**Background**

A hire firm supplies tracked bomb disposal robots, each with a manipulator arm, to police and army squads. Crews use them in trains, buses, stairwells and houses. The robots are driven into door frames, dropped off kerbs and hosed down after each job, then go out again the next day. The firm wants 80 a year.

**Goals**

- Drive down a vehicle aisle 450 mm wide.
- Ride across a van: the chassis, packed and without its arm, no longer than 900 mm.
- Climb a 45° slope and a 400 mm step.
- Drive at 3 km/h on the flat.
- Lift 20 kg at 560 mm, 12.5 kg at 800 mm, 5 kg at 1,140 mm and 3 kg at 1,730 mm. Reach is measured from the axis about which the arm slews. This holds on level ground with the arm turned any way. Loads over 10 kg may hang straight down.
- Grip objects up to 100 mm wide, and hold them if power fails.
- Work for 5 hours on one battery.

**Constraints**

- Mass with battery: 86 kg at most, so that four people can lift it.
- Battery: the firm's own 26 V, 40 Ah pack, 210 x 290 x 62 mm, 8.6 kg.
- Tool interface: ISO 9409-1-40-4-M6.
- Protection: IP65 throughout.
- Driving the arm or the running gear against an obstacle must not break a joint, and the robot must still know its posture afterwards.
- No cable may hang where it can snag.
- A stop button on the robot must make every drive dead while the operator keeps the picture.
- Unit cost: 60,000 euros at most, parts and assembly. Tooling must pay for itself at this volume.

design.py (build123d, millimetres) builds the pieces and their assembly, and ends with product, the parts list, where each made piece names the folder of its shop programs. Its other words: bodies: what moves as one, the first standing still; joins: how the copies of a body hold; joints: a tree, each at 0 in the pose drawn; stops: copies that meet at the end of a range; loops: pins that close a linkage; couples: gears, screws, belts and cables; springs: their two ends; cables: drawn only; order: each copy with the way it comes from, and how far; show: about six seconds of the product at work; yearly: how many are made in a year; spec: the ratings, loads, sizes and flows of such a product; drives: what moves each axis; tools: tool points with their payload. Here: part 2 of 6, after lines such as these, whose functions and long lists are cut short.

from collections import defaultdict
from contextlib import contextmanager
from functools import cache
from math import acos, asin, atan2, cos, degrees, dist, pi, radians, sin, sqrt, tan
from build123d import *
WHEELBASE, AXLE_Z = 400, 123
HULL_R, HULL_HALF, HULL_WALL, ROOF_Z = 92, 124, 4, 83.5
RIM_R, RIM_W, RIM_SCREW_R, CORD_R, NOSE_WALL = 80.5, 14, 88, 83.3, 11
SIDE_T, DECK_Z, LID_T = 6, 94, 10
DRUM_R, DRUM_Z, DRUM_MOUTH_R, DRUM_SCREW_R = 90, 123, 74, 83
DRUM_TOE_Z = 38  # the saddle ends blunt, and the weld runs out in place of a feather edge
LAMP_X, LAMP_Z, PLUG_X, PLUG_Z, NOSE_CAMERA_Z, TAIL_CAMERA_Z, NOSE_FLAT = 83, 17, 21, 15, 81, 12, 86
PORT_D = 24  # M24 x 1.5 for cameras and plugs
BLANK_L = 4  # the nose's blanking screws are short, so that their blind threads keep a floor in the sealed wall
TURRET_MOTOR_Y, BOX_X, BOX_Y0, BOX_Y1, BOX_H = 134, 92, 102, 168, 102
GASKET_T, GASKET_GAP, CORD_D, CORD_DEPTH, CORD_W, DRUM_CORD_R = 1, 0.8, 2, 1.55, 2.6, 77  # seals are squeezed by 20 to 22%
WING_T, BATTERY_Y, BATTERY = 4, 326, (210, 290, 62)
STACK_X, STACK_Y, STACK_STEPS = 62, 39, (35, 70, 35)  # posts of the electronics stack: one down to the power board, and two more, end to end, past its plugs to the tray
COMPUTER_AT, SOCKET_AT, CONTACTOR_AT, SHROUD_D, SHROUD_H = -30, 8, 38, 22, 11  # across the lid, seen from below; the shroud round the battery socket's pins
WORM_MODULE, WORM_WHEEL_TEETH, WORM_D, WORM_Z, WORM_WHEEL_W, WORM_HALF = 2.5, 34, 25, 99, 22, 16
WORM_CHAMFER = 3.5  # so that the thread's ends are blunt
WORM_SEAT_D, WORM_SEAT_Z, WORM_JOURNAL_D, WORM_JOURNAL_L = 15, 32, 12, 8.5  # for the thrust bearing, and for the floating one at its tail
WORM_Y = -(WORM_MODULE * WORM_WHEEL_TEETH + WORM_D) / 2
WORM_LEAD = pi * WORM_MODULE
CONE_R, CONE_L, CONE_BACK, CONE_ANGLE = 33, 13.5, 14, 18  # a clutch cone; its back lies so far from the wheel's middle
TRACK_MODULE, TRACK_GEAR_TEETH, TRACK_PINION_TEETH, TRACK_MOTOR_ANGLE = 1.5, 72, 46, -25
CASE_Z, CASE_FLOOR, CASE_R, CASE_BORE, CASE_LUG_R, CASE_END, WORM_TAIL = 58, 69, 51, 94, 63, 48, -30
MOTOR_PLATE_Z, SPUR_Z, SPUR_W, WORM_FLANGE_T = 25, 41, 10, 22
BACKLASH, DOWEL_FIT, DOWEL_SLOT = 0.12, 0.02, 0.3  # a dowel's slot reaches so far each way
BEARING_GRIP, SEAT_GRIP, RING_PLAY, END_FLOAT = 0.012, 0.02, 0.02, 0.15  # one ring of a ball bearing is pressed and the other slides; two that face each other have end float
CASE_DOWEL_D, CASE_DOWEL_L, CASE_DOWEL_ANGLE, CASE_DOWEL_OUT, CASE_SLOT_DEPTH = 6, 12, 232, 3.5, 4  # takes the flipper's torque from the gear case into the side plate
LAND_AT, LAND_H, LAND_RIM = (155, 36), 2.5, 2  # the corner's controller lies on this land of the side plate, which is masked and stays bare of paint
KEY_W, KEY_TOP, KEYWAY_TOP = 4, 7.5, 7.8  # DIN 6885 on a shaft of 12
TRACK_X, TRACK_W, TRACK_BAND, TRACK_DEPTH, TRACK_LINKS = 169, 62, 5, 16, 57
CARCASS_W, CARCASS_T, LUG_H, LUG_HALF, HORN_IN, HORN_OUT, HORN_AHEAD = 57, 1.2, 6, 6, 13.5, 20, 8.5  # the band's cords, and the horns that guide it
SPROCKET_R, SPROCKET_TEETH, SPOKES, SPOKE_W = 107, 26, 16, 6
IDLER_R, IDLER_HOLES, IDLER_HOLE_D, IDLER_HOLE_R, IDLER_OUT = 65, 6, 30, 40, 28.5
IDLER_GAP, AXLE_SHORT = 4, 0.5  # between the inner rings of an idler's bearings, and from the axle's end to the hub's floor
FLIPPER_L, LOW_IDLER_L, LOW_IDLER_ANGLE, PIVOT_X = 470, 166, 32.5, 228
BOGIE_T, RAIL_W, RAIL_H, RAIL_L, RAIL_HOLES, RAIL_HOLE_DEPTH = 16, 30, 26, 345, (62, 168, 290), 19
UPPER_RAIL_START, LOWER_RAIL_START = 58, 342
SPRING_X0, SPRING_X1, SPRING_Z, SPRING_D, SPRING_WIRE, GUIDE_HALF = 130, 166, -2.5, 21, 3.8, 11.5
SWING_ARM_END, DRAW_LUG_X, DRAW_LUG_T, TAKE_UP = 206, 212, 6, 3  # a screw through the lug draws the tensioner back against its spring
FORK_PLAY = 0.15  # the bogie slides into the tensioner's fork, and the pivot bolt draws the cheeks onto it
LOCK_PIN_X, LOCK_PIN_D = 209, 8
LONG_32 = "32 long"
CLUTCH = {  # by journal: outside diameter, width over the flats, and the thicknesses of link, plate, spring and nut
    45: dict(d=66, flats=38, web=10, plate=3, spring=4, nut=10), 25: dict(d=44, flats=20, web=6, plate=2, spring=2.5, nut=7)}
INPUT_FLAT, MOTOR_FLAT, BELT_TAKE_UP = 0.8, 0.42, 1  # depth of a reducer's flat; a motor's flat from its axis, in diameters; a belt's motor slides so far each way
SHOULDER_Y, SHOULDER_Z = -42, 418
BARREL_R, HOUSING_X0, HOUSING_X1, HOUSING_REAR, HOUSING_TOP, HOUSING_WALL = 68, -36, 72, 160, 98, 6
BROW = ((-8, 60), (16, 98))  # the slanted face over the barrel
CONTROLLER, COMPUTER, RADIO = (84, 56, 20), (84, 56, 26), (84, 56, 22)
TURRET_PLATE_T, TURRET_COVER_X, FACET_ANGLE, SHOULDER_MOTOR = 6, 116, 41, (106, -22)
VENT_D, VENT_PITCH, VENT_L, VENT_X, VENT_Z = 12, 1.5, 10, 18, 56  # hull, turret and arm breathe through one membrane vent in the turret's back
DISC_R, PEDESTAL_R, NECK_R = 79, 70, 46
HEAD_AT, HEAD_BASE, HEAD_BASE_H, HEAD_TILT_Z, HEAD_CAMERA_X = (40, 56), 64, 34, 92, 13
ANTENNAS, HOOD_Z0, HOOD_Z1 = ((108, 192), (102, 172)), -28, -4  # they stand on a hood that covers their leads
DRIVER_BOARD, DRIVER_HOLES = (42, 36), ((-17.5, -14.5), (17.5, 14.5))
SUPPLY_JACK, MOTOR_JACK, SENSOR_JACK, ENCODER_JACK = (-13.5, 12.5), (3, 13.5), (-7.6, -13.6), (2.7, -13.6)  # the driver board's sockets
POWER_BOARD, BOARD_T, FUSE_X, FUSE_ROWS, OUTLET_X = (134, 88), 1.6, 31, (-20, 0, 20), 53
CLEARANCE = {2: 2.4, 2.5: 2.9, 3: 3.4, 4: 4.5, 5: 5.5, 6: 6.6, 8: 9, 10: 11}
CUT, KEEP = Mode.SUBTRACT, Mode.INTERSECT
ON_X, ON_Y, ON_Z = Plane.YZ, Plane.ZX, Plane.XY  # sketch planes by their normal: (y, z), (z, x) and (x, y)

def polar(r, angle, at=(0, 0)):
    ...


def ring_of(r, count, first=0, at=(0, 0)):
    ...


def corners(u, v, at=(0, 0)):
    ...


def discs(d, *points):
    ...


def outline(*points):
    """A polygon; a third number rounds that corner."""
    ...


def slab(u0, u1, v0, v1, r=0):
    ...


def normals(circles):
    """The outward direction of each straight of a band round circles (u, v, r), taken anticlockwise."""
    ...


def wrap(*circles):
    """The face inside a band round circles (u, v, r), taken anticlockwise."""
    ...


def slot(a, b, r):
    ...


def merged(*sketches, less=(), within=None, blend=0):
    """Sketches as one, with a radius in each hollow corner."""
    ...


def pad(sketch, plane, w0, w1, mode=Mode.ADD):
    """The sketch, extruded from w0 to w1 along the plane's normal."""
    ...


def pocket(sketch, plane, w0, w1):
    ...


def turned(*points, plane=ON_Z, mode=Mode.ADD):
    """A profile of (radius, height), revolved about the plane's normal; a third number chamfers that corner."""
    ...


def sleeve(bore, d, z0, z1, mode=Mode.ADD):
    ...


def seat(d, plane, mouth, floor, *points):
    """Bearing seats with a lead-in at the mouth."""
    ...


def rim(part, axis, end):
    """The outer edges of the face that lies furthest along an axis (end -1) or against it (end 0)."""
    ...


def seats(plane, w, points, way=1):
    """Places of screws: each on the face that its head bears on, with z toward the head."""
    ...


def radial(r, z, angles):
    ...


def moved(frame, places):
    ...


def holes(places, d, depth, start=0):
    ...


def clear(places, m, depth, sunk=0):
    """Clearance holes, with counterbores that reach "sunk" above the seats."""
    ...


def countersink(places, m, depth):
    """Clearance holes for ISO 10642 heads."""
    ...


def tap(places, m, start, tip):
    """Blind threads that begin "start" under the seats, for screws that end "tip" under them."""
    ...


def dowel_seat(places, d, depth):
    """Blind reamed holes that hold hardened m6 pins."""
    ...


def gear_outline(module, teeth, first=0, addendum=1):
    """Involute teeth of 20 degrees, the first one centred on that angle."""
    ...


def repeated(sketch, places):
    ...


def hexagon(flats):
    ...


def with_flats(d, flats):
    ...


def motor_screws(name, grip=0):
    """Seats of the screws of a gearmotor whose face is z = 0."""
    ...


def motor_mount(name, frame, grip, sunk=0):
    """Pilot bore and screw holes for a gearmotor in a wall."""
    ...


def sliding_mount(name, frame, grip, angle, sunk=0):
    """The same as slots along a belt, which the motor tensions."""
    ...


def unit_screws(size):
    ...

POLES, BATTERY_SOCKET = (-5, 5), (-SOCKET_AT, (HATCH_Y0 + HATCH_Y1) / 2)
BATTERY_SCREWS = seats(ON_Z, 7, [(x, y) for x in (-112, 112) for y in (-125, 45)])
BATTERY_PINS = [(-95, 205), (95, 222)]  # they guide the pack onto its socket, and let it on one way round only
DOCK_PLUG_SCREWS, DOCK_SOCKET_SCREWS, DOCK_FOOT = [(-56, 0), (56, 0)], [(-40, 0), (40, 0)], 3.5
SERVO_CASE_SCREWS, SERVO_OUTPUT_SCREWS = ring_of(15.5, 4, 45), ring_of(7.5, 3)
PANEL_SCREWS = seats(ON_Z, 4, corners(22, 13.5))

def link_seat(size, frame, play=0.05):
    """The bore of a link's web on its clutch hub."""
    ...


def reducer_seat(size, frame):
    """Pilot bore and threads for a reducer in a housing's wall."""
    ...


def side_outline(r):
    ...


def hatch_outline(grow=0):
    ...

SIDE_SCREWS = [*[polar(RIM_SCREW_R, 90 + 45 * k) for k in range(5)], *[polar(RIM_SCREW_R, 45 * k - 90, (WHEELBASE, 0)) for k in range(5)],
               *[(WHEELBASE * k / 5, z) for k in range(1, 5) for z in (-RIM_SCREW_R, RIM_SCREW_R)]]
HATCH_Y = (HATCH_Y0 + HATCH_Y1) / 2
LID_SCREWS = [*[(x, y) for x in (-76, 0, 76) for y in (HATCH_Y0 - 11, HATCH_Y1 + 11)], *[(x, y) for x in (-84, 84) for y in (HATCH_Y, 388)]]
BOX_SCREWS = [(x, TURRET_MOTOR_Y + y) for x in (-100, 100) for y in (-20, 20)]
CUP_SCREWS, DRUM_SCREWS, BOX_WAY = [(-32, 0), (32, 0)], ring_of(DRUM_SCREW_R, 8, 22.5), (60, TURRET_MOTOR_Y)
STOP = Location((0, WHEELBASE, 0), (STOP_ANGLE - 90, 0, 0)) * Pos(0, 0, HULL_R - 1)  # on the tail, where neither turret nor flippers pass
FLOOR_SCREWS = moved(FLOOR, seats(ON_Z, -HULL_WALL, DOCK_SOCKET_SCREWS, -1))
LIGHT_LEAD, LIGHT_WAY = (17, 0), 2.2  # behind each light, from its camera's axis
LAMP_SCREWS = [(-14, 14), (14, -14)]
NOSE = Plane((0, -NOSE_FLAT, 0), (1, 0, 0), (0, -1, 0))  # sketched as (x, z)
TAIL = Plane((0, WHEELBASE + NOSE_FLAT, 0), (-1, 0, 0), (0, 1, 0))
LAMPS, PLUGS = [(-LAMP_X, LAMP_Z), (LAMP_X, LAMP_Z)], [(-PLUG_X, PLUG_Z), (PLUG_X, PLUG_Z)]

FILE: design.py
BLANKS = [place for z, out in ((36, -3), (-6, 5)) for place in seats(NOSE, out, [(-50, z), (50, z)])]  # screws that keep four threads for accessories clean
NOSE_CAMERA, TAIL_CAMERA = seats(NOSE, 0, [(0, NOSE_CAMERA_Z)])[0], seats(TAIL, 0, [(0, TAIL_CAMERA_Z)])[0]


def hull_room():
    """The inside between the rims: flat behind the lamps, plugs and tail camera, and under the deck."""
    inner, flat = HULL_R - HULL_WALL, NOSE_FLAT - NOSE_WALL
    with BuildSketch() as room:
        add(merged(side_outline(inner), within=slab(-flat, WHEELBASE + flat, -HULL_R, ROOF_Z)))
        fillet(room.vertices().filter_by(lambda v: v.Y > 1 - inner), 32)
    return room.sketch


def make_hull():
    with BuildPart() as hull:
        pad(side_outline(HULL_R), ON_X, -HULL_HALF, HULL_HALF)
        pad(slab(-120, 120, BOX_Y0 - 2, WHEELBASE - 6, 6), ON_Z, HULL_R - 2, DECK_Z)
        pocket(hull_room(), ON_X, RIM_W - HULL_HALF, HULL_HALF - RIM_W)
        for way in (-1, 1):
            pocket(side_outline(RIM_R), ON_X, way * (HULL_HALF - RIM_W), way * HULL_HALF)
            tap(seats(ON_X, way * (HULL_HALF + SIDE_T), SIDE_SCREWS, way), 4, SIDE_T, 14)
        pocket(merged(discs(2 * DRUM_MOUTH_R), hatch_outline()), ON_Z, 0, DECK_Z)
        tap(seats(ON_Z, DECK_Z + LID_T, LID_SCREWS), 4, LID_T, 16)
        tap(seats(ON_Z, DECK_Z + 4, BOX_SCREWS + [(x, y + TURRET_MOTOR_Y) for x, y in CUP_SCREWS]), 4, 4, 10)
        holes(seats(ON_Z, DECK_Z, [(0, TURRET_MOTOR_Y)]), 50, 16)
        holes(seats(ON_Z, DECK_Z, [BOX_WAY]), 8, 16)
        holes([STOP], 26, 2, -2)
        holes([STOP], 16, 12)
        holes(FLOOR_SCREWS, 9, 1)  # spot faces for bonded seals
        clear(FLOOR_SCREWS, 4, HULL_WALL)
        for x, z in LAMPS:
            pocket(slab(x - 23, x + 23, z - 23, z + 23, 7), NOSE, 0, 10)
            tap(seats(NOSE, 4, [(x + a, z + b) for a, b in LAMP_SCREWS]), 3, 4, 10)
        holes(seats(NOSE, 0, LAMPS), 26, 2 + GASKET_GAP)
        holes(seats(NOSE, 0, LAMPS), 20, 12)
        pocket(discs(32, *PLUGS), NOSE, 0, 10)
        pocket(slab(-40, 40, WHEELBASE + NOSE_FLAT, WHEELBASE + 2 * HULL_R, 10.5), ON_Z, TAIL_CAMERA_Z - 19, HULL_R)
        holes([*seats(NOSE, 0, PLUGS), TAIL_CAMERA], PORT_D, 12)
        holes([TAIL_CAMERA * Pos(*LIGHT_LEAD)], LIGHT_WAY, 12)
        tap(moved(TAIL_CAMERA, PANEL_SCREWS), 2, 4, 8)
        holes(BLANKS, 6.5, 5, -5)
        tap(BLANKS, 3, 0, BLANK_L)
    return hull.part


def make_turret_drum():
    """Sits like a saddle on the hull's nose, and is welded to it all round (TIG fillet)."""
    with BuildPart() as drum:
        sleeve(2 * DRUM_MOUTH_R, 2 * DRUM_R, DRUM_TOE_Z, DRUM_Z)
        pocket(side_outline(HULL_R), ON_X, -HULL_HALF, HULL_HALF)
        pocket(slab(-DRUM_R, DRUM_R, 0, NOSE_CAMERA_Z + 19), NOSE, 0, 10)
        holes([NOSE_CAMERA], PORT_D, 14)
        holes([NOSE_CAMERA * Pos(*LIGHT_LEAD)], LIGHT_WAY, 16)
        tap(moved(NOSE_CAMERA, PANEL_SCREWS), 2, 4, 8)
        tap(seats(ON_Z, DRUM_Z + 8, DRUM_SCREWS), 5, 8, 16)
    return drum.part


def make_lamp_flange():
    with BuildPart() as flange:
        pad(wrap((*LAMP_SCREWS[1], 6), (3, 3, 15), (*LAMP_SCREWS[0], 6), (-3, -3, 15)), ON_Z, 0, 4)
        holes(seats(ON_Z, 4, [(0, 0)]), 16.5, 4)
        clear(seats(ON_Z, 4, LAMP_SCREWS), 3, 4)
    return flange.part


def make_port_plug():
    with BuildPart() as plug:
        turned((0, 5), (15, 5, 1), (15, 0), (10.8, 0), (10.8, -2.5), (PORT_D / 2, -2.5), (PORT_D / 2, -10, 1), (0, -10))
        pocket(slot((-8, 0), (8, 0), 1.25), ON_Z, 3, 5)
    return plug.part


CORNERS = (Location(), Location((WHEELBASE, 0, 0), (0, 0, 180)))  # on a side plate
CASE_SCREWS = [polar(CASE_LUG_R, a) for a in (65, 150, 215, -15)]
MOTOR_PLATE_SCREWS = [*CASE_SCREWS[:3], (20, -60)]
CASE_DOWEL = seats(ON_Z, HULL_HALF, [polar(CASE_LUG_R, CASE_DOWEL_ANGLE)])
CORNER_CONTROLLER = seats(ON_Z, HULL_HALF - LAND_H, [LAND_AT], -1)[0]


def make_side_plate():
    """It is the heat sink of its two corners' controllers, and keeps its full thickness to spread their heat."""
    z0, z1 = HULL_HALF, HULL_HALF + SIDE_T
    a, b = CONTROLLER[0] / 2 + LAND_RIM, CONTROLLER[1] / 2 + LAND_RIM
    with BuildPart() as plate:
        pad(side_outline(HULL_R), ON_Z, z0, z1)
        pocket(merged(side_outline(CORD_R + CORD_W / 2), less=[side_outline(CORD_R - CORD_W / 2)]), ON_Z, z0, z0 + CORD_DEPTH)
        for corner in CORNERS:
            at = (corner.position.X, 0)
            pad(discs(CASE_BORE - 0.05, at), ON_Z, 114, z0)
            pad(discs(80, at), ON_Z, z1, 135)
            pocket(discs(60, at), ON_Z, 126, 128)
            seat(68 + RING_PLAY, ON_Z, 114, 126, at)  # bearing 61909
            seat(65, ON_Z, 135, 128, at)  # shaft seal
            clear(moved(corner, seats(ON_Z, z1, CASE_SCREWS)), 5, SIDE_T)
            ends = [polar(CASE_LUG_R + way * DOWEL_SLOT, CASE_DOWEL_ANGLE) for way in (-1, 1)]
            pocket(slot(*ends, CASE_DOWEL_D / 2 + DOWEL_FIT), Plane(corner), z0, z0 + CASE_SLOT_DEPTH)  # the spigot centres the gear case, and its dowel clocks it in this blind slot
            pad(slab(-a, a, -b, b, 5), Plane(corner * CORNER_CONTROLLER), -LAND_H, 0)
            tap(moved(corner * CORNER_CONTROLLER, seats(ON_Z, 3, unit_screws(CONTROLLER))), 3, 3, 8)
        clear(seats(ON_Z, z1, SIDE_SCREWS), 4, SIDE_T)
    return plate.part


STACK_POSTS, UNDER_LID = corners(STACK_X, STACK_Y, (0, HATCH_Y)), Pos(0, HATCH_Y) * Rot(0, 180, 0)
LID_UNITS = [UNDER_LID * Pos(x, 0) * Rot(0, 0, 90) for x in (COMPUTER_AT, CONTACTOR_AT)]


def make_deck_lid():
    with BuildPart() as lid:
        pad(slab(-120, 120, BOX_Y1 + 1, WHEELBASE, 6), ON_Z, 0, LID_T)
        for x0, x1, y0, y1 in ((-56, -28, 208, 268), (12, 56, 208, 268), (-74, 74, 310, 392), (-104, -84, 254, 378), (84, 104, 254, 378)):
            pocket(slab(x0, x1, y0, y1, 8.5), ON_Z, 3, LID_T)
        pocket(merged(hatch_outline(4 + CORD_W / 2), less=[hatch_outline(4 - CORD_W / 2)]), ON_Z, 0, CORD_DEPTH)
        countersink(seats(ON_Z, LID_T, LID_SCREWS), 4, LID_T)
        holes([Pos(0, BATTERY_Y, LID_T - 7) * place for place in BATTERY_SCREWS], 5, LID_T)
        holes(seats(ON_Z, LID_T, BATTERY_PINS), 8 - DOWEL_FIT, LID_T)
        tap(seats(ON_Z, 0, STACK_POSTS, -1), 3, 0, 6)
        for unit in LID_UNITS:
            tap(moved(unit, seats(ON_Z, 3, unit_screws(COMPUTER))), 3, 3, 8)
        holes(seats(ON_Z, LID_T, [BATTERY_SOCKET]), 22, LID_T)
        holes(seats(ON_Z, LID_T, [BATTERY_SOCKET]), 28.5, 3)
    return lid.part


def make_tray():
    """Carries the dock's plug."""
    with BuildPart() as tray:
        pad(slab(-POWER_BOARD[0] / 2, POWER_BOARD[0] / 2, -POWER_BOARD[1] / 2, POWER_BOARD[1] / 2, 6), ON_Z, 0, 3)
        clear(seats(ON_Z, 3, corners(STACK_X, STACK_Y)), 3, 3)
        holes(seats(ON_Z, 3, DOCK_PLUG_SCREWS), 3, 3)
    return tray.part


def make_power_board():
    with BuildPart() as board:
        pad(slab(-POWER_BOARD[0] / 2, POWER_BOARD[0] / 2, -POWER_BOARD[1] / 2, POWER_BOARD[1] / 2, 6), ON_Z, 0, BOARD_T)
        pocket(discs(3.2, *corners(STACK_X, STACK_Y)), ON_Z, 0, BOARD_T)
        pocket(discs(2.4, *[(x, y) for x in (-FUSE_X, FUSE_X) for y in FUSE_ROWS]), ON_Z, 0, BOARD_T)  # pegs of the fuse holders
    return board.part


def make_driver_board():
    with BuildPart() as board:
        pad(slab(-DRIVER_BOARD[0] / 2, DRIVER_BOARD[0] / 2, -DRIVER_BOARD[1] / 2, DRIVER_BOARD[1] / 2), ON_Z, 0, BOARD_T)
        pocket(discs(3.2, *DRIVER_HOLES), ON_Z, 0, BOARD_T)
        for (x, y), d, half, up in ((SUPPLY_JACK, 1.02, 4.5, -2.44), (MOTOR_JACK, 1.27, 9, 1.96)):  # pegs of the Micro-Fit 3.0 sockets
            pocket(discs(d, (x - half, y + up), (x + half, y + up)), ON_Z, 0, BOARD_T)
    return board.part


CUP_MOTOR = Pos(0, 0, -5) * Rot(180, 0, 0)


def make_motor_cup():
    """It slides in the deck to tension the turret's belt."""
    with BuildPart() as cup:
        turned((0, -9.7), (25 - BELT_TAKE_UP, -9.7, 0.5), (25 - BELT_TAKE_UP, 0), (38, 0), (38, 4), (22, 4, 0.5), (22, -5), (0, -5))
        pad(slab(-40, 40, -25.5, 25.5), ON_Z, -10, 4, KEEP)
        motor_mount("Turret", CUP_MOTOR, 4.7)
        for x, y in CUP_SCREWS:
            pocket(slot((x, y - BELT_TAKE_UP), (x, y + BELT_TAKE_UP), CLEARANCE[4] / 2), ON_Z, 0, 4)
    return cup.part


WING_SCREWS = [(62, 30), (80, 62)]  # x, and height over the deck
MAGAZINE_SCREWS = corners(16.5, 28, (164, 130))


def box_outlines():
    return slab(-BOX_X, BOX_X, BOX_Y0, BOX_Y1, 4), slab(3 - BOX_X, BOX_X - 3, BOX_Y0 + 3, BOX_Y1 - 6, 10.5)


def make_box_gasket():
    outside, room = box_outlines()
    with BuildPart() as gasket:
        pad(merged(outside, less=[room]), ON_Z, 0, GASKET_T)
    return gasket.part


def make_motor_box():
    """It stands on its two ears, with its rim on the gasket."""
    outside, room = box_outlines()
    with BuildPart() as box:
        pad(outside, ON_Z, 0, BOX_H)
        chamfer(rim(box.part, Axis.Z, -1), 2)
        pad(slab(-108, 108, BOX_Y0 + 5, BOX_Y1 - 5, 5), ON_Z, 0, 4)
        pocket(room, ON_Z, 0, BOX_H - 4)
        pocket(slab(-BOX_X - 0.5, BOX_X + 0.5, BOX_Y0, BOX_Y1), ON_Z, 0, GASKET_GAP)
        clear(seats(ON_Z, 4, BOX_SCREWS), 4, 4)
        holes(seats(ON_Y, BOX_Y1, [(z, side * x) for x, z in WING_SCREWS for side in (-1, 1)]), 4, 8)
    return box.part


def make_wing():
    with BuildPart() as wing:
        pad(outline((54, 20, 3), (120, 20, 120), (186, 52, 45), (186, 176, 8), (142, 176, 8), (142, 74, 4), (54, 74, 3)), ON_Z, 0, WING_T)
        pocket(slab(155, 173, 95, 166, 4), ON_Z, 0, WING_T)
        clear(seats(ON_Z, WING_T, WING_SCREWS + MAGAZINE_SCREWS), 4, WING_T)
    return wing.part


MAGAZINE_H, MAGAZINE_D, MAGAZINE_CAP_SCREWS = 140, 36, [(-23, 18), (23, 18)]
PLUNGERS = [place for way in (-1, 1) for place in seats(ON_X, 30 * way, [(26, 100)], way)]


def make_tool_magazine():
    """Stands on z = 0 with its front on y = 0; a tool hangs in the channel at the back, where two sprung balls hold it."""
    with BuildPart() as magazine:
        pad(slab(0, MAGAZINE_H, -30, 30, 2), ON_Y, 0, MAGAZINE_D)
        chamfer(rim(magazine.part, Axis.Y, 0), 1.5)
        pocket(slab(8, MAGAZINE_H + 10, -16, 16, 6.5), ON_Y, 16, MAGAZINE_D)
        pocket(slab(98, 132, -20, 20, 5.5), ON_Y, 0, 4)
        pocket(slab(52, 112, -5.5, 5.5, 4.5), ON_Y, 0, 16)
        tap(seats(ON_Y, -WING_T, [(z - 84, x - 164) for x, z in MAGAZINE_SCREWS], -1), 4, WING_T, 12)
        tap(seats(ON_Z, MAGAZINE_H + 3, MAGAZINE_CAP_SCREWS), 3, 3, 10)
        holes(PLUNGERS, 6, 14)
    return magazine.part


def make_magazine_cap():
    with BuildPart() as cap:
        pad(merged(slab(-30, 30, 4, MAGAZINE_D + 2, 3), less=[slab(-14, 14, 18, 50, 4)]), ON_Z, 0, 3)
        clear(seats(ON_Z, 3, MAGAZINE_CAP_SCREWS), 3, 3)
    return cap.part


# ---------------------------------------------------------------- corner drive
WORM = Location((0, WORM_Y, WORM_Z), (0, 90, 0))
WORM_END = CASE_END + WORM_FLANGE_T - 9.5
SWING_MOTOR = Pos(0, 0, CASE_END + WORM_FLANGE_T) * Rot(180, 0, 0)  # in the worm's frame
TRACK_MOTOR_AT = polar(TRACK_MODULE * (TRACK_GEAR_TEETH + TRACK_PINION_TEETH) / 2, TRACK_MOTOR_ANGLE)
TRACK_MOTOR = Pos(*TRACK_MOTOR_AT, MOTOR_PLATE_Z)
WORM_FLANGE_SCREWS = seats(ON_Z, CASE_END + WORM_FLANGE_T - 4.3, corners(18.5, 18.5))
ARM_SCREWS = seats(ON_Z, 152, ring_of(30, 6, 30))
CONE_BORE, POST_SPIGOTS = with_flats(45.1, CLUTCH[45]["flats"] + 0.1), MOTOR_PLATE_SCREWS[::2]


def make_gear_case():
    with BuildPart() as case:
        lugs = [slot(polar(40, degrees(atan2(y, x))), (x, y), 7) for x, y in CASE_SCREWS + MOTOR_PLATE_SCREWS[3:]]
        worm_box = outline((WORM_TAIL + 4, -30), (WORM_TAIL + 4, WORM_Y - 19), (0, WORM_Y - 19), (26, WORM_Y - 23), (CASE_END, WORM_Y - 23), (CASE_END, -12))
        web = wrap((*CASE_SCREWS[2], 7), (WORM_TAIL + 4, WORM_Y - 11, 8), (-21, -20, 8))
        pad(merged(discs(2 * CASE_R), *lugs, blend=8.5), ON_Z, CASE_Z, WORM_Z - 23)
        pad(merged(discs(2 * CASE_R), *lugs[:2], lugs[3], worm_box, web, blend=8.5), ON_Z, WORM_Z - 23, HULL_HALF)
        seat(CASE_BORE, ON_Z, HULL_HALF, CASE_FLOOR)
        sleeve(60, 92, CASE_Z, CASE_FLOOR - 5, CUT)
        seat(47 + RING_PLAY, ON_Z, CASE_FLOOR, CASE_FLOOR - 7 - END_FLOAT)  # bearing 61807
        pocket(discs(42), ON_Z, CASE_Z, CASE_FLOOR)
        seat(35 + RING_PLAY, ON_X, CASE_END, WORM_SEAT_Z, (WORM_Y, WORM_Z))  # bearing 3202
        for d, x in ((31, WORM_TAIL + 9), (28 - SEAT_GRIP, WORM_TAIL), (20, WORM_TAIL - 1)):  # bearing 6001, with a relief for its inner ring
            holes([WORM * Pos(0, 0, CASE_END)], d, CASE_END - x)
        tap(moved(WORM, WORM_FLANGE_SCREWS), 4, WORM_FLANGE_T - 4.3, 25)
        tap(seats(ON_Z, HULL_HALF + SIDE_T, CASE_SCREWS), 5, SIDE_T, 16)
        dowel_seat(CASE_DOWEL, CASE_DOWEL_D, CASE_DOWEL_L - CASE_DOWEL_OUT)
        tap(seats(ON_Z, CASE_Z - 8, MOTOR_PLATE_SCREWS, -1), 5, 8, 20)
        holes(seats(ON_Z, CASE_Z, POST_SPIGOTS, -1), 9, 2.5)
    return case.part


def make_worm_flange():
    with BuildPart() as flange:
        pad(slab(-23, 23, -23, 23, 4), ON_Z, CASE_END, CASE_END + WORM_FLANGE_T)
        motor_mount("Swing", SWING_MOTOR, 8, WORM_FLANGE_T - 8)
        clear(WORM_FLANGE_SCREWS, 4, WORM_FLANGE_T, 4.3)
    return flange.part


def make_motor_plate():
    z0, z1 = MOTOR_PLATE_Z, MOTOR_PLATE_Z + 10
    with BuildPart() as plate:
        arms = [slot((0, 0), p, 7) for p in MOTOR_PLATE_SCREWS]
        pad(merged(discs(44), slot((0, 0), TRACK_MOTOR_AT, 16), discs(56, TRACK_MOTOR_AT), *arms, blend=6.5), ON_Z, z0, z1)
        pad(discs(13, *MOTOR_PLATE_SCREWS), ON_Z, z1, CASE_Z)
        pad(discs(8.96, *POST_SPIGOTS), ON_Z, CASE_Z, CASE_Z + 2)
        seat(28 + RING_PLAY, ON_Z, z1, z1 - 7)  # bearing 6902
        pocket(discs(24), ON_Z, z0, z1)
        motor_mount("Track", TRACK_MOTOR, 4.7, 5.3)
        clear(seats(ON_Z, CASE_Z - 8, MOTOR_PLATE_SCREWS, -1), 5, 10, CASE_Z - 8 - z0)
    return plate.part


def make_swing_shaft():
    with BuildPart() as shaft:
        turned((14, 53, 0.5), (17.5, 53, 0.5), (17.5, CASE_FLOOR), (22.5, CASE_FLOOR, 1), (22.5, 126), (25, 126, 0.5), (25, 136), (38, 136), (38, 144, 0.5), ((37 + RING_PLAY) / 2, 144, 0.5), ((37 + RING_PLAY) / 2, 127.5), (16.5, 127.5), (16.5, 72), (14, 72))
        for side in (-1, 1):
            pocket(slab(-30, 30, side * CLUTCH[45]["flats"] / 2, side * 30), ON_Z, CASE_FLOOR, 113.5)
        holes(ARM_SCREWS, 8, 8, 8)
    return shaft.part


def make_track_shaft():
    with BuildPart() as shaft:
        turned((0, 28), (7.5, 28, 0.5), (7.5, 35), (9.9, 35), (9.9, 125), (10, 127), (10, 137), (12.5, 137, 0.5), (12.5, 196, 0.5), (0, 196))
        pocket(merged(discs(30), less=[hexagon(16.95)]), ON_Z, 35, 52)
        pocket(merged(discs(30), less=[hexagon(18.95)]), ON_Z, 184, 196)
        tap(seats(ON_Z, 200, [(0, 0)]), 8, 4, 20)
        tap(seats(ON_Z, 26.4, [(0, 0)], -1), 6, 1.6, 12)
    return shaft.part


def make_worm():
    tip, root, half, journal = WORM_D / 2 + WORM_MODULE, WORM_D / 2 - 1.25 * WORM_MODULE, WORM_HALF, (WORM_JOURNAL_D - RING_PLAY) / 2
    width = lambda r: WORM_LEAD / 4 + BACKLASH / 4 + (r - WORM_D / 2) * tan(radians(20))
    with BuildPart() as groove:
        with BuildSketch(Plane.XZ):
            add(outline((root + 0.01, -width(root)), (tip + 0.3, -width(tip + 0.3)), (tip + 0.3, width(tip + 0.3)), (root + 0.01, width(root))))
        sweep(path=Edge.make_helix(WORM_LEAD, WORM_LEAD, WORM_D / 2), is_frenet=True)
    with BuildPart() as worm:
        turned((0, WORM_TAIL), (journal, WORM_TAIL, 0.5), (journal, WORM_TAIL + WORM_JOURNAL_L), (8, WORM_TAIL + WORM_JOURNAL_L), (8, -half), (root - 0.5, -half), (tip, WORM_CHAMFER - half), (tip, half - WORM_CHAMFER), (root - 0.5, half), (root - 0.5, WORM_SEAT_Z), (WORM_SEAT_D / 2, WORM_SEAT_Z), (WORM_SEAT_D / 2, WORM_END, 0.6), (0, WORM_END))
        for k in range(-3, 3):
            add(Pos(0, 0, k * WORM_LEAD) * Rot(0, 0, 90) * groove.part, mode=CUT)
        pocket(slab(-10, 10, -3.05, 3.05), ON_Z, WORM_END - 7, WORM_END)  # takes the motor's tang
    return worm.part


def cone_r(z):
    return CONE_R - z * tan(radians(CONE_ANGLE))


def make_clutch_cone():
    """Two of them slide on the swing shaft's flats, and grip the worm wheel between them; z = 0 on its back."""
    with BuildPart() as cone:
        turned((0, 0), (CONE_R, 0), (cone_r(CONE_L), CONE_L, 0.5), (0, CONE_L))
        pocket(CONE_BORE, ON_Z, 0, CONE_L)
    return cone.part


def make_track_gear():
    with BuildPart() as gear:
        pad(gear_outline(TRACK_MODULE, TRACK_GEAR_TEETH), ON_Z, 0, SPUR_W)
        sleeve(30, 96, 4, SPUR_W, CUT)
        turned((0, -6), (9.5, -6), (9.5, -5.5), (15, -5.5), (15, 11), (0, 11))
        pocket(hexagon(17), ON_Z, -6, 11)
        holes(seats(ON_Z, 4, ring_of(32, 6)), 24, 4)
    return gear.part


def make_track_pinion():
    with BuildPart() as gear:
        pad(gear_outline(TRACK_MODULE, TRACK_PINION_TEETH), ON_Z, 0, SPUR_W)
        sleeve(24, 57, 4, SPUR_W, CUT)
        pad(discs(24), ON_Z, SPUR_W, 18)
        pocket(merged(discs(12), slab(0, KEYWAY_TOP, -KEY_W / 2, KEY_W / 2)), ON_Z, 0, 18)
        holes(radial(12, 14, [180]), 5, 8)
    return gear.part

# ---------------------------------------------------------------- flipper
LOW_IDLER, TIP_IDLER = polar(LOW_IDLER_L, -LOW_IDLER_ANGLE), (FLIPPER_L, 0)
WHEELS = [(0, 0, SPROCKET_R), (*LOW_IDLER, IDLER_R), (*TIP_IDLER, IDLER_R)]
_, LOWER_RUN, UPPER_RUN = normals(WHEELS)
BOGIE = Pos(*LOW_IDLER) * Rot(0, 0, LOWER_RUN + 90)
BOGIE_L = dist(LOW_IDLER, TIP_IDLER)
UPPER_RAIL = Rot(0, 0, UPPER_RUN - 90) * Pos(UPPER_RAIL_START, SPROCKET_R)  # a rail's sliding face is its y = 0
LOWER_RAIL = BOGIE * Pos(LOWER_RAIL_START, -IDLER_R) * Rot(0, 0, 180)
TENSIONER_SCREWS, STAY_SCREW = [(174, 0), (192, 0)], (127, 0)
DRAW_SCREW = seats(ON_X, DRAW_LUG_X + DRAW_LUG_T, [(13, -RAIL_W / 2 - 6)])
HUB_CAP_SCREWS = ring_of(23, 8, 22.5)
STRAP_PIN = Pos(262, -22, BOGIE_T / 2)  # across the bogie, for a carrying strap


def rail_hole(rail, k, frame=Location()):
    p = (frame.inverse() * rail * Pos(RAIL_HOLES[k], -RAIL_HOLE_DEPTH)).position
    return p.X, p.Y


def link_places():
    """Each link's place on the track's inner face with y outward, evenly spaced along the band's middle; the first lies behind the sprocket."""
    ways, legs, mid = normals(WHEELS), [], TRACK_BAND / 2
    for k, wheel in enumerate(WHEELS):
        after = WHEELS[(k + 1) % 3]
        legs.append((radians((ways[k] - ways[k - 1]) % 360) * (wheel[2] + mid), wheel, ways[k - 1], True))
        legs.append((sqrt(dist(wheel[:2], after[:2]) ** 2 - (wheel[2] - after[2]) ** 2), wheel, ways[k], False))
    length, places = sum(leg[0] for leg in legs), []
    for n in range(2 * TRACK_LINKS):
        s = (radians(180 - UPPER_RUN) * (SPROCKET_R + mid) + n * length / TRACK_LINKS / 2) % length
        for run, (u, v, r), way, bent in legs:
            if s < run:
                way += degrees(s / (r + mid)) * bent
                places.append(Pos(*polar(0 if bent else s, way + 90, polar(r, way, (u, v)))) * Rot(0, 0, way - 90))
                break
            s -= run
    return places[::2], places[1::2]


def track_band(inside, outside):
    return merged(wrap(*[(u, v, r + outside) for u, v, r in WHEELS]), less=[wrap(*[(u, v, r + inside) for u, v, r in WHEELS])])


def make_track_carcass():
    """The endless ply of aramid cords that carries the pull."""
    with BuildPart() as carcass:
        pad(track_band((TRACK_BAND - CARCASS_T) / 2, (TRACK_BAND + CARCASS_T) / 2), ON_Z, -CARCASS_W / 2, CARCASS_W / 2)
    return carcass.part


def horn(side):
    """On one side it stands ahead of the lug and on the other behind it, so that each draws straight out of the mould."""
    return Pos(side * HORN_AHEAD, 0) * outline((-3.6, 1), (-2.4, -LUG_H), (2.4, -LUG_H), (3.6, 1))


def make_track():
    """The lugs drive it. The horns straddle the sprocket's rim and the rails, and run between the idlers' discs."""
    links, gaps = link_places()
    cleat = outline((-9.5, 3.5), (9.5, 3.5), (8.5, 9), (6, TRACK_DEPTH, 2.5), (-6, TRACK_DEPTH, 2.5), (-8.5, 9))
    lug = outline((-4.5, 1), (-2.5, -LUG_H), (2.5, -LUG_H), (4.5, 1))
    with BuildPart() as track:
        band = track_band(0, TRACK_BAND)
        tread = merged(band, repeated(cleat, links))
        pad(merged(tread, less=[repeated(slab(-1.75, 1.75, -4, 8), gaps)]), ON_Z, -TRACK_W / 2, TRACK_W / 2)
        pad(merged(band, less=[repeated(slab(-1.75, 1.75, -4, TRACK_BAND / 2), gaps)]), ON_Z, -CARCASS_W / 2, CARCASS_W / 2)  # the carcass lies on the mould in these notches
        pad(merged(band, repeated(lug, links)), ON_Z, -LUG_HALF, LUG_HALF)
        for side in (-1, 1):
            pad(band, ON_Z, side * LUG_HALF, side * (CARCASS_W / 2 - 2.5))
            pad(repeated(horn(side), links), ON_Z, side * HORN_IN, side * HORN_OUT)
        add(make_track_carcass(), mode=CUT)
    return track.part


def make_sprocket():
    """z from the hull's middle."""
    r, z0, z1 = SPROCKET_R, TRACK_X - 13, TRACK_X + 13
    with BuildPart() as wheel:
        turned((r - 11, z0), (r, z0, 0.5), (r, z1), (r - 8, z1), (r - 8, z1 + 6, 1), (r - 13, z1 + 6), (31, 197), (0, 197), (0, 184), (40, 184), (r - 11, 177))
        window = merged(slab(0, r, SPOKE_W / 2, r), less=[Rot(0, 0, 360 / SPOKES) * slab(-r, 2 * r, -SPOKE_W / 2, 2 * r), discs(66)], within=discs(2 * r - 27))
        with BuildSketch() as rounded:
            add(window)
            fillet(rounded.vertices(), 3.1)
        pocket(repeated(rounded.sketch, PolarLocations(0, SPOKES)), ON_Z, z0, 200)
        notch = outline((r + 2, -7.2), (r + 2, 7.2), (r - 7, 4.2, 3.1), (r - 7, -4.2, 3.1))
        pocket(repeated(notch, PolarLocations(0, SPROCKET_TEETH)), ON_Z, z0, z1)
        pocket(hexagon(19), ON_Z, 184, 197)
        holes(seats(ON_Z, 197, HUB_CAP_SCREWS), 3, 13)
    return wheel.part


def make_hub_cap():
    with BuildPart() as cap:
        turned((0, 197), (28, 197), (28, 199, 0.5), (18, 199), (17, 202.5), (0, 202.5))
        countersink(seats(ON_Z, 202.5, [(0, 0)]), 8, 6)
        clear(seats(ON_Z, 199, HUB_CAP_SCREWS), 3, 2)
    return cap.part


def make_swing_arm():
    """z from the hull's middle."""
    z0, z1 = 142, TRACK_X - RAIL_W / 2
    with BuildPart() as arm:
        pad(merged(wrap((0, 0, 44), (85, 0, 19)), slab(85, SWING_ARM_END, -19, 19, 2)), ON_Z, z0, z1)
        pad(slab(SPRING_X0 - 8, SPRING_X0, 0.05 - GUIDE_HALF, GUIDE_HALF - 0.05, 2.5), ON_Z, z1, z1 + 22)  # seats the spring and guides the tensioner
        seat(76.05, ON_Z, z0, 144)
        pocket(discs(40), ON_Z, z0, z1)
        clear(ARM_SCREWS, 8, 10, 2)
        for x, y in TENSIONER_SCREWS:
            pocket(slot((x - TAKE_UP, y), (x + TAKE_UP, y), 4.1), ON_Z, z0, z1)
        tap(moved(Pos(0, 0, TRACK_X), DRAW_SCREW), 5, DRAW_LUG_X + DRAW_LUG_T - SWING_ARM_END, 20 + TAKE_UP)
    return arm.part


def make_tensioner():
    half, fork = RAIL_W / 2, (BOGIE_T + FORK_PLAY) / 2
    with BuildPart() as box:
        pad(merged(slab(114, PIVOT_X, -19, 19), discs(38, (PIVOT_X, 0))), ON_Z, -half, half)
        pad(slab(DRAW_LUG_X, DRAW_LUG_X + DRAW_LUG_T, 7.5, 19), ON_Z, -half - 12, -half)
        clear(DRAW_SCREW, 5, DRAW_LUG_T)
        reliefs = discs(6.4, (SPRING_X1 - 3.2, -GUIDE_HALF), (SPRING_X1 - 3.2, GUIDE_HALF))  # so that the spring sits flat
        pocket(merged(outline((118, -GUIDE_HALF, 3.2), (SPRING_X1, -GUIDE_HALF), (SPRING_X1, GUIDE_HALF), (118, GUIDE_HALF, 3.2)), reliefs), ON_Z, -half, 9)
        pocket(slab(SPRING_X0 + 8, SPRING_X1 - 6, -6, 6, 3.5), ON_Z, 9, half)
        pocket(slab(LOCK_PIN_X - 9, PIVOT_X + 20, -20, 20), ON_Z, -fork, fork)
        tap(seats(ON_Z, -half - 12, TENSIONER_SCREWS, -1), 8, 12, 25)
        holes(seats(ON_Z, half, [STAY_SCREW]), 5, 6)
        holes(seats(ON_Z, half, [(PIVOT_X, 0)]), 10.1, RAIL_W)
        holes(seats(ON_Z, half, [(LOCK_PIN_X, 0)]), LOCK_PIN_D - DOWEL_FIT, RAIL_W)
    return box.part


def make_pivot_cap():
    with BuildPart() as cap:
        turned((5.25, 0), (15, 0), (15, 5, 2), (5.25, 5))
    return cap.part


def make_tension_spring():
    with BuildPart() as spring:
        sleeve(SPRING_D - 2 * SPRING_WIRE, SPRING_D, 0, SPRING_X1 - SPRING_X0)
    return spring.part


def make_bogie():
    """x from the lower idler to the tip idler."""
    pivot, lock = (tuple((BOGIE.inverse() * Pos(x, 0)).position)[:2] for x in (PIVOT_X, LOCK_PIN_X))
    post = rail_hole(UPPER_RAIL, 1, BOGIE)
    feet, beam = [rail_hole(LOWER_RAIL, k, BOGIE) for k in (0, 1, 2)], RAIL_H - IDLER_R
    with BuildPart() as bogie:
        upright = outline((104, -20), (196, -20), (pivot[0] + 22, pivot[1] - 14), (pivot[0] + 14, pivot[1] + 14), (pivot[0] - 8, pivot[1] - 6), (118, 14))
        bar = outline((0, -16), (24, beam), (BOGIE_L - 24, beam), (BOGIE_L, -16), (BOGIE_L, 8), (BOGIE_L - 36, -11), (36, -11), (0, 8))
        tabs = [slot(f, (f[0], -30), 5.5) for f in feet[1:]]
        frame = merged(bar, upright, discs(37, (0, 0), (BOGIE_L, 0)), wrap((*pivot, 20), (*lock, 8.5)), slot(pivot, post, 5.5), *tabs)
        pad(merged(frame, blend=4.2), ON_Z, -BOGIE_T / 2, BOGIE_T / 2)
        for way in (-1, 1):
            seat(24 + RING_PLAY, ON_Z, way * BOGIE_T / 2, way * (IDLER_GAP - END_FLOAT) / 2, (0, 0), (BOGIE_L, 0))  # bearings 6901
        pocket(discs(21, (0, 0), (BOGIE_L, 0)), ON_Z, -BOGIE_T, BOGIE_T)
        holes(seats(ON_Z, BOGIE_T / 2, [pivot]), 10.1, BOGIE_T)
        holes(seats(ON_Z, BOGIE_T / 2, [lock]), LOCK_PIN_D + DOWEL_FIT, BOGIE_T)
        holes(seats(ON_Z, BOGIE_T / 2, [post, *feet[1:]]), 5.2, BOGIE_T)
        holes([STRAP_PIN], 6 - DOWEL_FIT, BOGIE_T)
    return bogie.part


def make_guide_rail():
    with BuildPart() as rail:
        pad(outline((0, 0), (0, -11), (24, -RAIL_H), (RAIL_L - 24, -RAIL_H), (RAIL_L, -11), (RAIL_L, 0)), ON_Z, -RAIL_W / 2, RAIL_W / 2)
        for z0, z1 in ((-7, 7), (HORN_IN - 0.5, RAIL_W), (-RAIL_W, 0.5 - HORN_IN)):  # for the track's lugs and horns
            pocket(slab(z0, z1, -1, RAIL_L + 1), ON_Y, -LUG_H - 1, 0)
        for way in (-1, 1):  # shallow panels between the screws
            for x0, x1 in zip(RAIL_HOLES, RAIL_HOLES[1:]):
                pocket(slab(x0 + 16, x1 - 16, -2 * RAIL_H, -11, 4.2), ON_Z, way * (RAIL_W / 2 - 1), way * RAIL_W / 2)
        for x in RAIL_HOLES[1:]:
            pocket(slab(-BOGIE_T / 2 - 0.1, BOGIE_T / 2 + 0.1, x - 15, x + 15, 3.2), ON_Y, -RAIL_H, -12)
        for x0, x1 in ((30, 54), (70, 148), (188, 270)):
            pocket(slab(-10.5, 10.5, x0, x1, 5.5), ON_Y, -RAIL_H, -11)
        clear(seats(ON_Z, RAIL_W / 2, [(x, -RAIL_HOLE_DEPTH) for x in RAIL_HOLES]), 5, RAIL_W)
    return rail.part


STAY_L = dist(STAY_SCREW, rail_hole(UPPER_RAIL, 0))


def make_rail_stay():
    with BuildPart() as stay:
        pad(slot((0, 0), (STAY_L, 0), 7), ON_Z, 0, 3)
        clear(seats(ON_Z, 3, [(0, 0), (STAY_L, 0)]), 5, 3)
    return stay.part


def make_idler():
    r, z0, z1 = IDLER_R, BOGIE_T / 2, IDLER_OUT
    with BuildPart() as wheel:
        turned((6, z0, 0.3), (7.8, z0), (7.8, z0 + 1), (11, z0 + 1), (11, z1 - 8), (r, z1 - 8, 1.5), (r, z1, 1), (3.3, z1), (3.3, z1 - 4), (6, z1 - 4))
        sleeve(22, 2 * r - 10, z1 - 4, z1, CUT)
        holes(seats(ON_Z, z1, ring_of(IDLER_HOLE_R, IDLER_HOLES)), IDLER_HOLE_D, 8)
    return wheel.part


def make_idler_axle():
    """It ends short of the hubs' floors, so that the screws clamp hubs, inner rings and spacer."""
    half = IDLER_OUT - 4 - AXLE_SHORT
    with BuildPart() as axle:
        turned((0, -half), (5.96, -half, 0.5), (5.96, -BOGIE_T / 2 - 1), (6, -BOGIE_T / 2), (6, BOGIE_T / 2), (5.96, BOGIE_T / 2 + 1), (5.96, half, 0.5), (0, half))
        for way in (-1, 1):
            tap(seats(ON_Z, way * IDLER_OUT, [(0, 0)], way), 6, IDLER_OUT - half, 12)
    return axle.part


def make_idler_spacer():
    with BuildPart() as spacer:
        sleeve(12.1, 15.5, -IDLER_GAP / 2, IDLER_GAP / 2)
    return spacer.part


# ---------------------------------------------------------------- turret; flange, disc and pedestal have z = 0 on the drum
PEDESTAL_TOP = SHOULDER_Z - BARREL_R - AXLE_Z - DRUM_Z
PEDESTAL_SCREWS, NECK_SCREWS = radial(PEDESTAL_R, 28, range(30, 360, 60)), seats(ON_Z, PEDESTAL_TOP - 8, ring_of(28, 6, 30), -1)
NECK = Pos(0, -SHOULDER_Y, -BARREL_R - PEDESTAL_TOP)  # the pedestal's frame in the housing's
SHOULDER_JOINT = Location((HOUSING_X0 + 8, 0, 0), (0, -90, 0))
SHOULDER_GEARMOTOR = Location((HOUSING_X1, *SHOULDER_MOTOR), (0, 90, 0))
TURRET_COVER_SCREWS = [*[polar(BARREL_R - 3, a) for a in (115, 160, 205, 250)], (55, -64), (110, -64), (157, -48), (157, 15), (157, 78), (115, 95), (40, 95)]
HEAD_BASE_SCREWS = corners(26, 26)
BROW_FACE = Location((18, *BROW[0]), (degrees(atan2(BROW[1][1] - BROW[0][1], BROW[1][0] - BROW[0][0])), 0, 0)) * Pos(0, 26)
BROW_SCREWS, TERMINALS, TERMINAL_SCREWS = corners(31, 8), Rot(40, 0, 0), [(-14, 0), (20, 0)]
TURRET_CONTROLLER = Location((HOUSING_X0 + 8, 108, 56)) * ON_X.location
TURRET_RADIO = Location((HOUSING_X1 + TURRET_PLATE_T, 110, 40)) * ON_X.location * Rot(0, 0, 90)
TURRET_WAYS, ANTENNA_WAYS = [(42, 38), (76, 12)], seats(ON_Y, HOUSING_REAR, [(-20, 52), (-20, 62)])  # for cables
TURRET_DOWEL_AT = [(3 - BARREL_R, 0), (157, 46)]
TURRET_DOWELS = seats(ON_X, HOUSING_X1, TURRET_DOWEL_AT)
SOCKETS, SOCKET_WAYS = seats(ON_X, 30, [(-12.5, 75), (12.5, 75)]), [(15, -12.5), (15, 12.5)]  # on the terminal block
BRACKET_SCREWS, HOOD_BOSSES = seats(ON_Y, HOUSING_REAR + 6, [(6, 36), (6, 60)]), [(70, HOUSING_REAR + 24), (94, HOUSING_REAR + 24)]
ANTENNA_COVER_SCREWS = seats(ON_Z, HOOD_Z0 - 2, HOOD_BOSSES, -1)
VENT = seats(ON_Y, HOUSING_REAR, [(VENT_Z, VENT_X)])[0]


def make_turret_flange():
    with BuildPart() as flange:
        turned((0, 0), (62, 0), (62, -3), (DRUM_MOUTH_R - 0.05, -3, 0.5), (DRUM_MOUTH_R - 0.05, 0), (DRUM_R, 0), (DRUM_R, 8, 1), (0, 8))
        sleeve(2 * DRUM_CORD_R - CORD_W, 2 * DRUM_CORD_R + CORD_W, 0, CORD_DEPTH, CUT)
        reducer_seat(32, Location())
        countersink(seats(ON_Z, 8, DRUM_SCREWS), 5, 8)
    return flange.part


def make_turret_disc():
    with BuildPart() as disc:
        turned((0, 11), (61, 11), (61, 8.5), (DISC_R, 8.5, 0.5), (DISC_R, 21, 3), (62.95, 21), (62.95, 35, 1), (55, 35, 0.5), (55, 21), (0, 21))
        link_seat(32, Location())
        holes(PEDESTAL_SCREWS, 4, 10, 6)
    return disc.part


def make_pedestal():
    top = PEDESTAL_TOP
    with BuildPart() as pedestal:
        turned((63, 21, 0.5), (PEDESTAL_R, 21), (PEDESTAL_R, 37), (NECK_R, 74), (NECK_R, top, 0.5), (19.97, top), (19.97, top + 4, 0.5), (16, top + 4, 0.5), (16, top - 8, 0.5), (NECK_R - 4, top - 8), (NECK_R - 4, 72), (63, 38))
        for z, r in ((37, 8), (74, 20)):  # the cone blends into foot and neck
            fillet(pedestal.edges().filter_by(GeomType.CIRCLE).filter_by_position(Axis.Z, z, z), r)
        countersink(PEDESTAL_SCREWS, 4, 8)
        clear(NECK_SCREWS, 5, 8)
    return pedestal.part


def turret_outline():
    return merged(discs(2 * BARREL_R), outline((0, -BARREL_R), (HOUSING_REAR, -BARREL_R, 12), (HOUSING_REAR, HOUSING_TOP, 12), (*BROW[1], 4), BROW[0]), blend=10.5)


def make_turret_housing():
    w = HOUSING_WALL
    with BuildPart() as housing:
        pad(turret_outline(), ON_X, HOUSING_X0, HOUSING_X1)
        room = outline((0, -59), (HOUSING_REAR - w, -59, 10.5), (HOUSING_REAR - w, HOUSING_TOP - w, 10.5), (19.3, HOUSING_TOP - w, 10.5), (-6.7, 50.8))
        pocket(merged(discs(2 * (BARREL_R - w)), room), ON_X, HOUSING_X0 + 8, HOUSING_X1)
        reducer_seat(LONG_32, SHOULDER_JOINT)
        tap(seats(ON_X, HOUSING_X1 + 9, TURRET_COVER_SCREWS), 3, 9, 16)
        holes(moved(NECK, NECK_SCREWS), 5, 12, 8)
        holes([NECK * Pos(0, 0, PEDESTAL_TOP + 14)], 40, 14)
        holes(moved(Pos(*HEAD_AT), seats(ON_Z, HOUSING_TOP, HEAD_BASE_SCREWS)), 3, w + 1)
        holes(seats(ON_Z, HOUSING_TOP, [HEAD_AT]), 20, w)
        holes(moved(BROW_FACE, seats(ON_Z, 0, BROW_SCREWS)), 3, w + 2)
        holes(moved(TERMINALS, seats(ON_Z, BARREL_R, TERMINAL_SCREWS)), 3, w + 1)
        holes(moved(TURRET_CONTROLLER, seats(ON_Z, 0, unit_screws(CONTROLLER))), 3, 8)
        holes(BRACKET_SCREWS, 4, w, 6)
        holes(ANTENNA_WAYS, 6, w)
        holes([VENT], VENT_D, w)  # M12 x 1.5
        holes(moved(TERMINALS, seats(ON_Z, BARREL_R, SOCKET_WAYS)), 5.5, w + 2)
        dowel_seat(TURRET_DOWELS, 3, 6)
    return housing.part


def make_turret_plate():
    x0, x1 = HOUSING_X1, HOUSING_X1 + TURRET_PLATE_T
    with BuildPart() as plate:
        pad(turret_outline(), ON_X, x0, x1)
        pad(discs(56), ON_X, x1, x1 + 3)
        seat(47 + RING_PLAY, ON_X, x0, x0 + 7)  # bearing 61807
        pocket(discs(43), ON_X, x0, x1 + 3)
        pocket(discs(24, *TURRET_WAYS), ON_X, x0, x1)
        sliding_mount("Shoulder", SHOULDER_GEARMOTOR, TURRET_PLATE_T, degrees(atan2(SHOULDER_MOTOR[0], -SHOULDER_MOTOR[1])))
        for screw in motor_screws("Shoulder"):  # the screws' slots open into the pilot's, where no web would stand between them
            pocket(slot((0, 0), tuple(screw.position)[:2], CLEARANCE[4] / 2 - 0.5), Plane(SHOULDER_GEARMOTOR), 0, TURRET_PLATE_T)
        clear(seats(ON_X, x1, TURRET_COVER_SCREWS), 3, TURRET_PLATE_T)
        holes(moved(TURRET_RADIO, seats(ON_Z, 0, unit_screws(RADIO))), 3, TURRET_PLATE_T)
        front, rear = TURRET_DOWEL_AT
        along = degrees(atan2(rear[1] - front[1], rear[0] - front[0]))
        holes(TURRET_DOWELS[:1], 3 + DOWEL_FIT, TURRET_PLATE_T, -TURRET_PLATE_T)  # one dowel locates the plate, and the other clocks it in a slot
        pocket(slot(polar(-DOWEL_SLOT, along, rear), polar(DOWEL_SLOT, along, rear), 1.5 + DOWEL_FIT), ON_X, x0, x1)
    return plate.part


def make_turret_cover():
    x0, x1 = HOUSING_X1 + TURRET_PLATE_T, TURRET_COVER_X
    with BuildPart() as cover:
        pad(merged(discs(116), slab(0, 84, -58, 58)), ON_X, x0, x1)
        chamfer(rim(cover.part, Axis.X, -1), 3)
        pocket(outline((-59, x1 + 1), (-59, x1 + 1 - 26 * tan(radians(FACET_ANGLE))), (-33, x1 + 1)), Plane((0, 0, 0), (0, 1, 0), (0, 0, -1)), -60, 60)  # the facet on its nose
        pad(outline((60, -58), (153, -58, 7), (153, 91, 6), (72, 91, 6), (72, 58, 4.2), (60, 58)), ON_X, x0, x1 - 6)
        pad(outline((24, 50), (80, 50), (80, 84.5), (72, 84.5), (72, 80, 4.2), (34, 80, 14), (34, 58, 4.2), (24, 58)), ON_X, x0, x1 - 12)
        pad(turret_outline(), ON_X, x0, x0 + 3)
        pocket(slab(38, 110, -54, 76, 11), ON_X, x0, x1 - 15)
        pocket(slab(75, 150, -55, 88, 8.5), ON_X, x0, x1 - 9)
        pocket(outline((-30, -38, 8.5), (0, -54, 20), (79, -54, 8.5), (79, 54, 8.5), (0, 54, 20), (-30, 38, 8.5)), ON_X, x0, x1 - 3)
        clear(seats(ON_X, x0 + 3, TURRET_COVER_SCREWS), 3, 3)
        holes(seats(ON_X, x1, [(42, 14), *ring_of(6, 6, 0, (42, 14)), *ring_of(12, 12, 0, (42, 14))]), 2.2, 3)  # the loudspeaker's grille
        pocket(repeated(slot((0, -10), (0, 80), 1.6), [Pos(y, 0) for y in range(96, 145, 8)]), ON_X, x1 - 7.2, x1 - 6)  # cooling grooves over the radio
        holes([Location((x1 + 1, -33, 0), (0, 0, -FACET_ANGLE)) * Location((0, -16, 0), (0, 90, 0))], 3.2, 5)
    return cover.part


def make_brow_plate():
    with BuildPart() as plate:
        pad(slab(-37, 37, -13, 13, 5), ON_Z, 0, 3)
        clear(seats(ON_Z, 3, BROW_SCREWS), 3, 3)
    return plate.part


def make_terminal_block():
    """Carries two sealed sockets, into which a firing box or a sensor is plugged."""
    with BuildPart() as block:
        for side in (-1, 1):
            pad(slot((side * 12.5, 62), (side * 12.5, 75), 7), ON_X, -24, 30)
        pad(slab(-12.5, 12.5, 60, 72), ON_X, -24, 30)
        pocket(discs(2 * BARREL_R), ON_X, -24, 30)
        holes(SOCKETS, 8, 10)
        holes(SOCKETS, 7.8, 19)
        holes(seats(ON_Z, 62, SOCKET_WAYS, -1), 5.5, 13)
        clear(seats(ON_Z, 72, TERMINAL_SCREWS), 3, 5)
    return block.part


def make_antenna_bracket():
    """Its hood takes the antennas' leads from the turret's wall to the posts; it stands clear of the turret's plate and cover."""
    y = HOUSING_REAR
    with BuildPart() as bracket:
        pad(outline((43, y), (HOUSING_X1, y), (HOUSING_X1, y + 0.5), (118, y + 0.5), (118, y + 43, 8), (43, y + 43, 8)), ON_Z, HOOD_Z0, HOOD_Z1)
        pad(slab(28, HOUSING_X1, y, y + 6), ON_Z, HOOD_Z1 - 8, 14)
        pocket(merged(slab(46, 115, y + 6, y + 40, 5), less=[discs(8, *HOOD_BOSSES)]), ON_Z, HOOD_Z0, HOOD_Z1 - 8)
        pocket(slot((-20, 52), (-20, 62), 4.2), ON_Y, y, y + 7)  # round the leads' grommets
        tap(ANTENNA_COVER_SCREWS, 3, 2, 8)
        clear(BRACKET_SCREWS, 4, 6)
        holes(seats(ON_Z, HOOD_Z1, [(x, v + 2) for x, v in ANTENNAS]), 10, 8)
    return bracket.part


def make_antenna_cover():
    """Closes the hood from below; the hole in its middle drains it."""
    y = HOUSING_REAR
    with BuildPart() as lid:
        pad(outline((43, y + 0.5, 1), (118, y + 0.5, 1), (118, y + 43, 8), (43, y + 43, 8)), ON_Z, HOOD_Z0 - 2, HOOD_Z0)
        pocket(discs(4, (82, y + 24)), ON_Z, HOOD_Z0 - 2, HOOD_Z0)
        clear(ANTENNA_COVER_SCREWS, 3, 2)
    return lid.part


def make_antenna_post():
    with BuildPart() as post:
        turned((3, -8), (5, -8, 0.8), (5, -2.5), (4.1, -2.5), (4.1, 0), (6.5, 0), (6.5, 38, 0.5), (4, 38), (4, 26), (3.4, 26), (3.4, 15), (3, 15))
    return post.part


# ---------------------------------------------------------------- pan-tilt camera head
HEAD_TILT = Location((-24, 0, HEAD_TILT_Z), (0, 90, 0))  # the tilt servo's face in the arm
HEAD_COVER_SCREWS = [(y, z) for y in (-21.75, 21.75) for z in (36, 98)]
HEAD_LID_SCREWS = [(y, z) for y in (-29.75, 29.75) for z in (-40, 38)]
BEZEL_SCREWS = seats(ON_Z, 58, ring_of(29, 4, 45, (HEAD_CAMERA_X, 0)))
HEAD_OUTPUT_SCREWS = seats(ON_X, -14.5, SERVO_OUTPUT_SCREWS)
HEAD_BLANKS = seats(ON_Y, -19.3, [(12, -16), (12, -9)], -1)  # screws in two threads for accessories
HEAD_LIGHT_WAY = Pos(*polar(27, 67.5), 61)  # from the line of sight
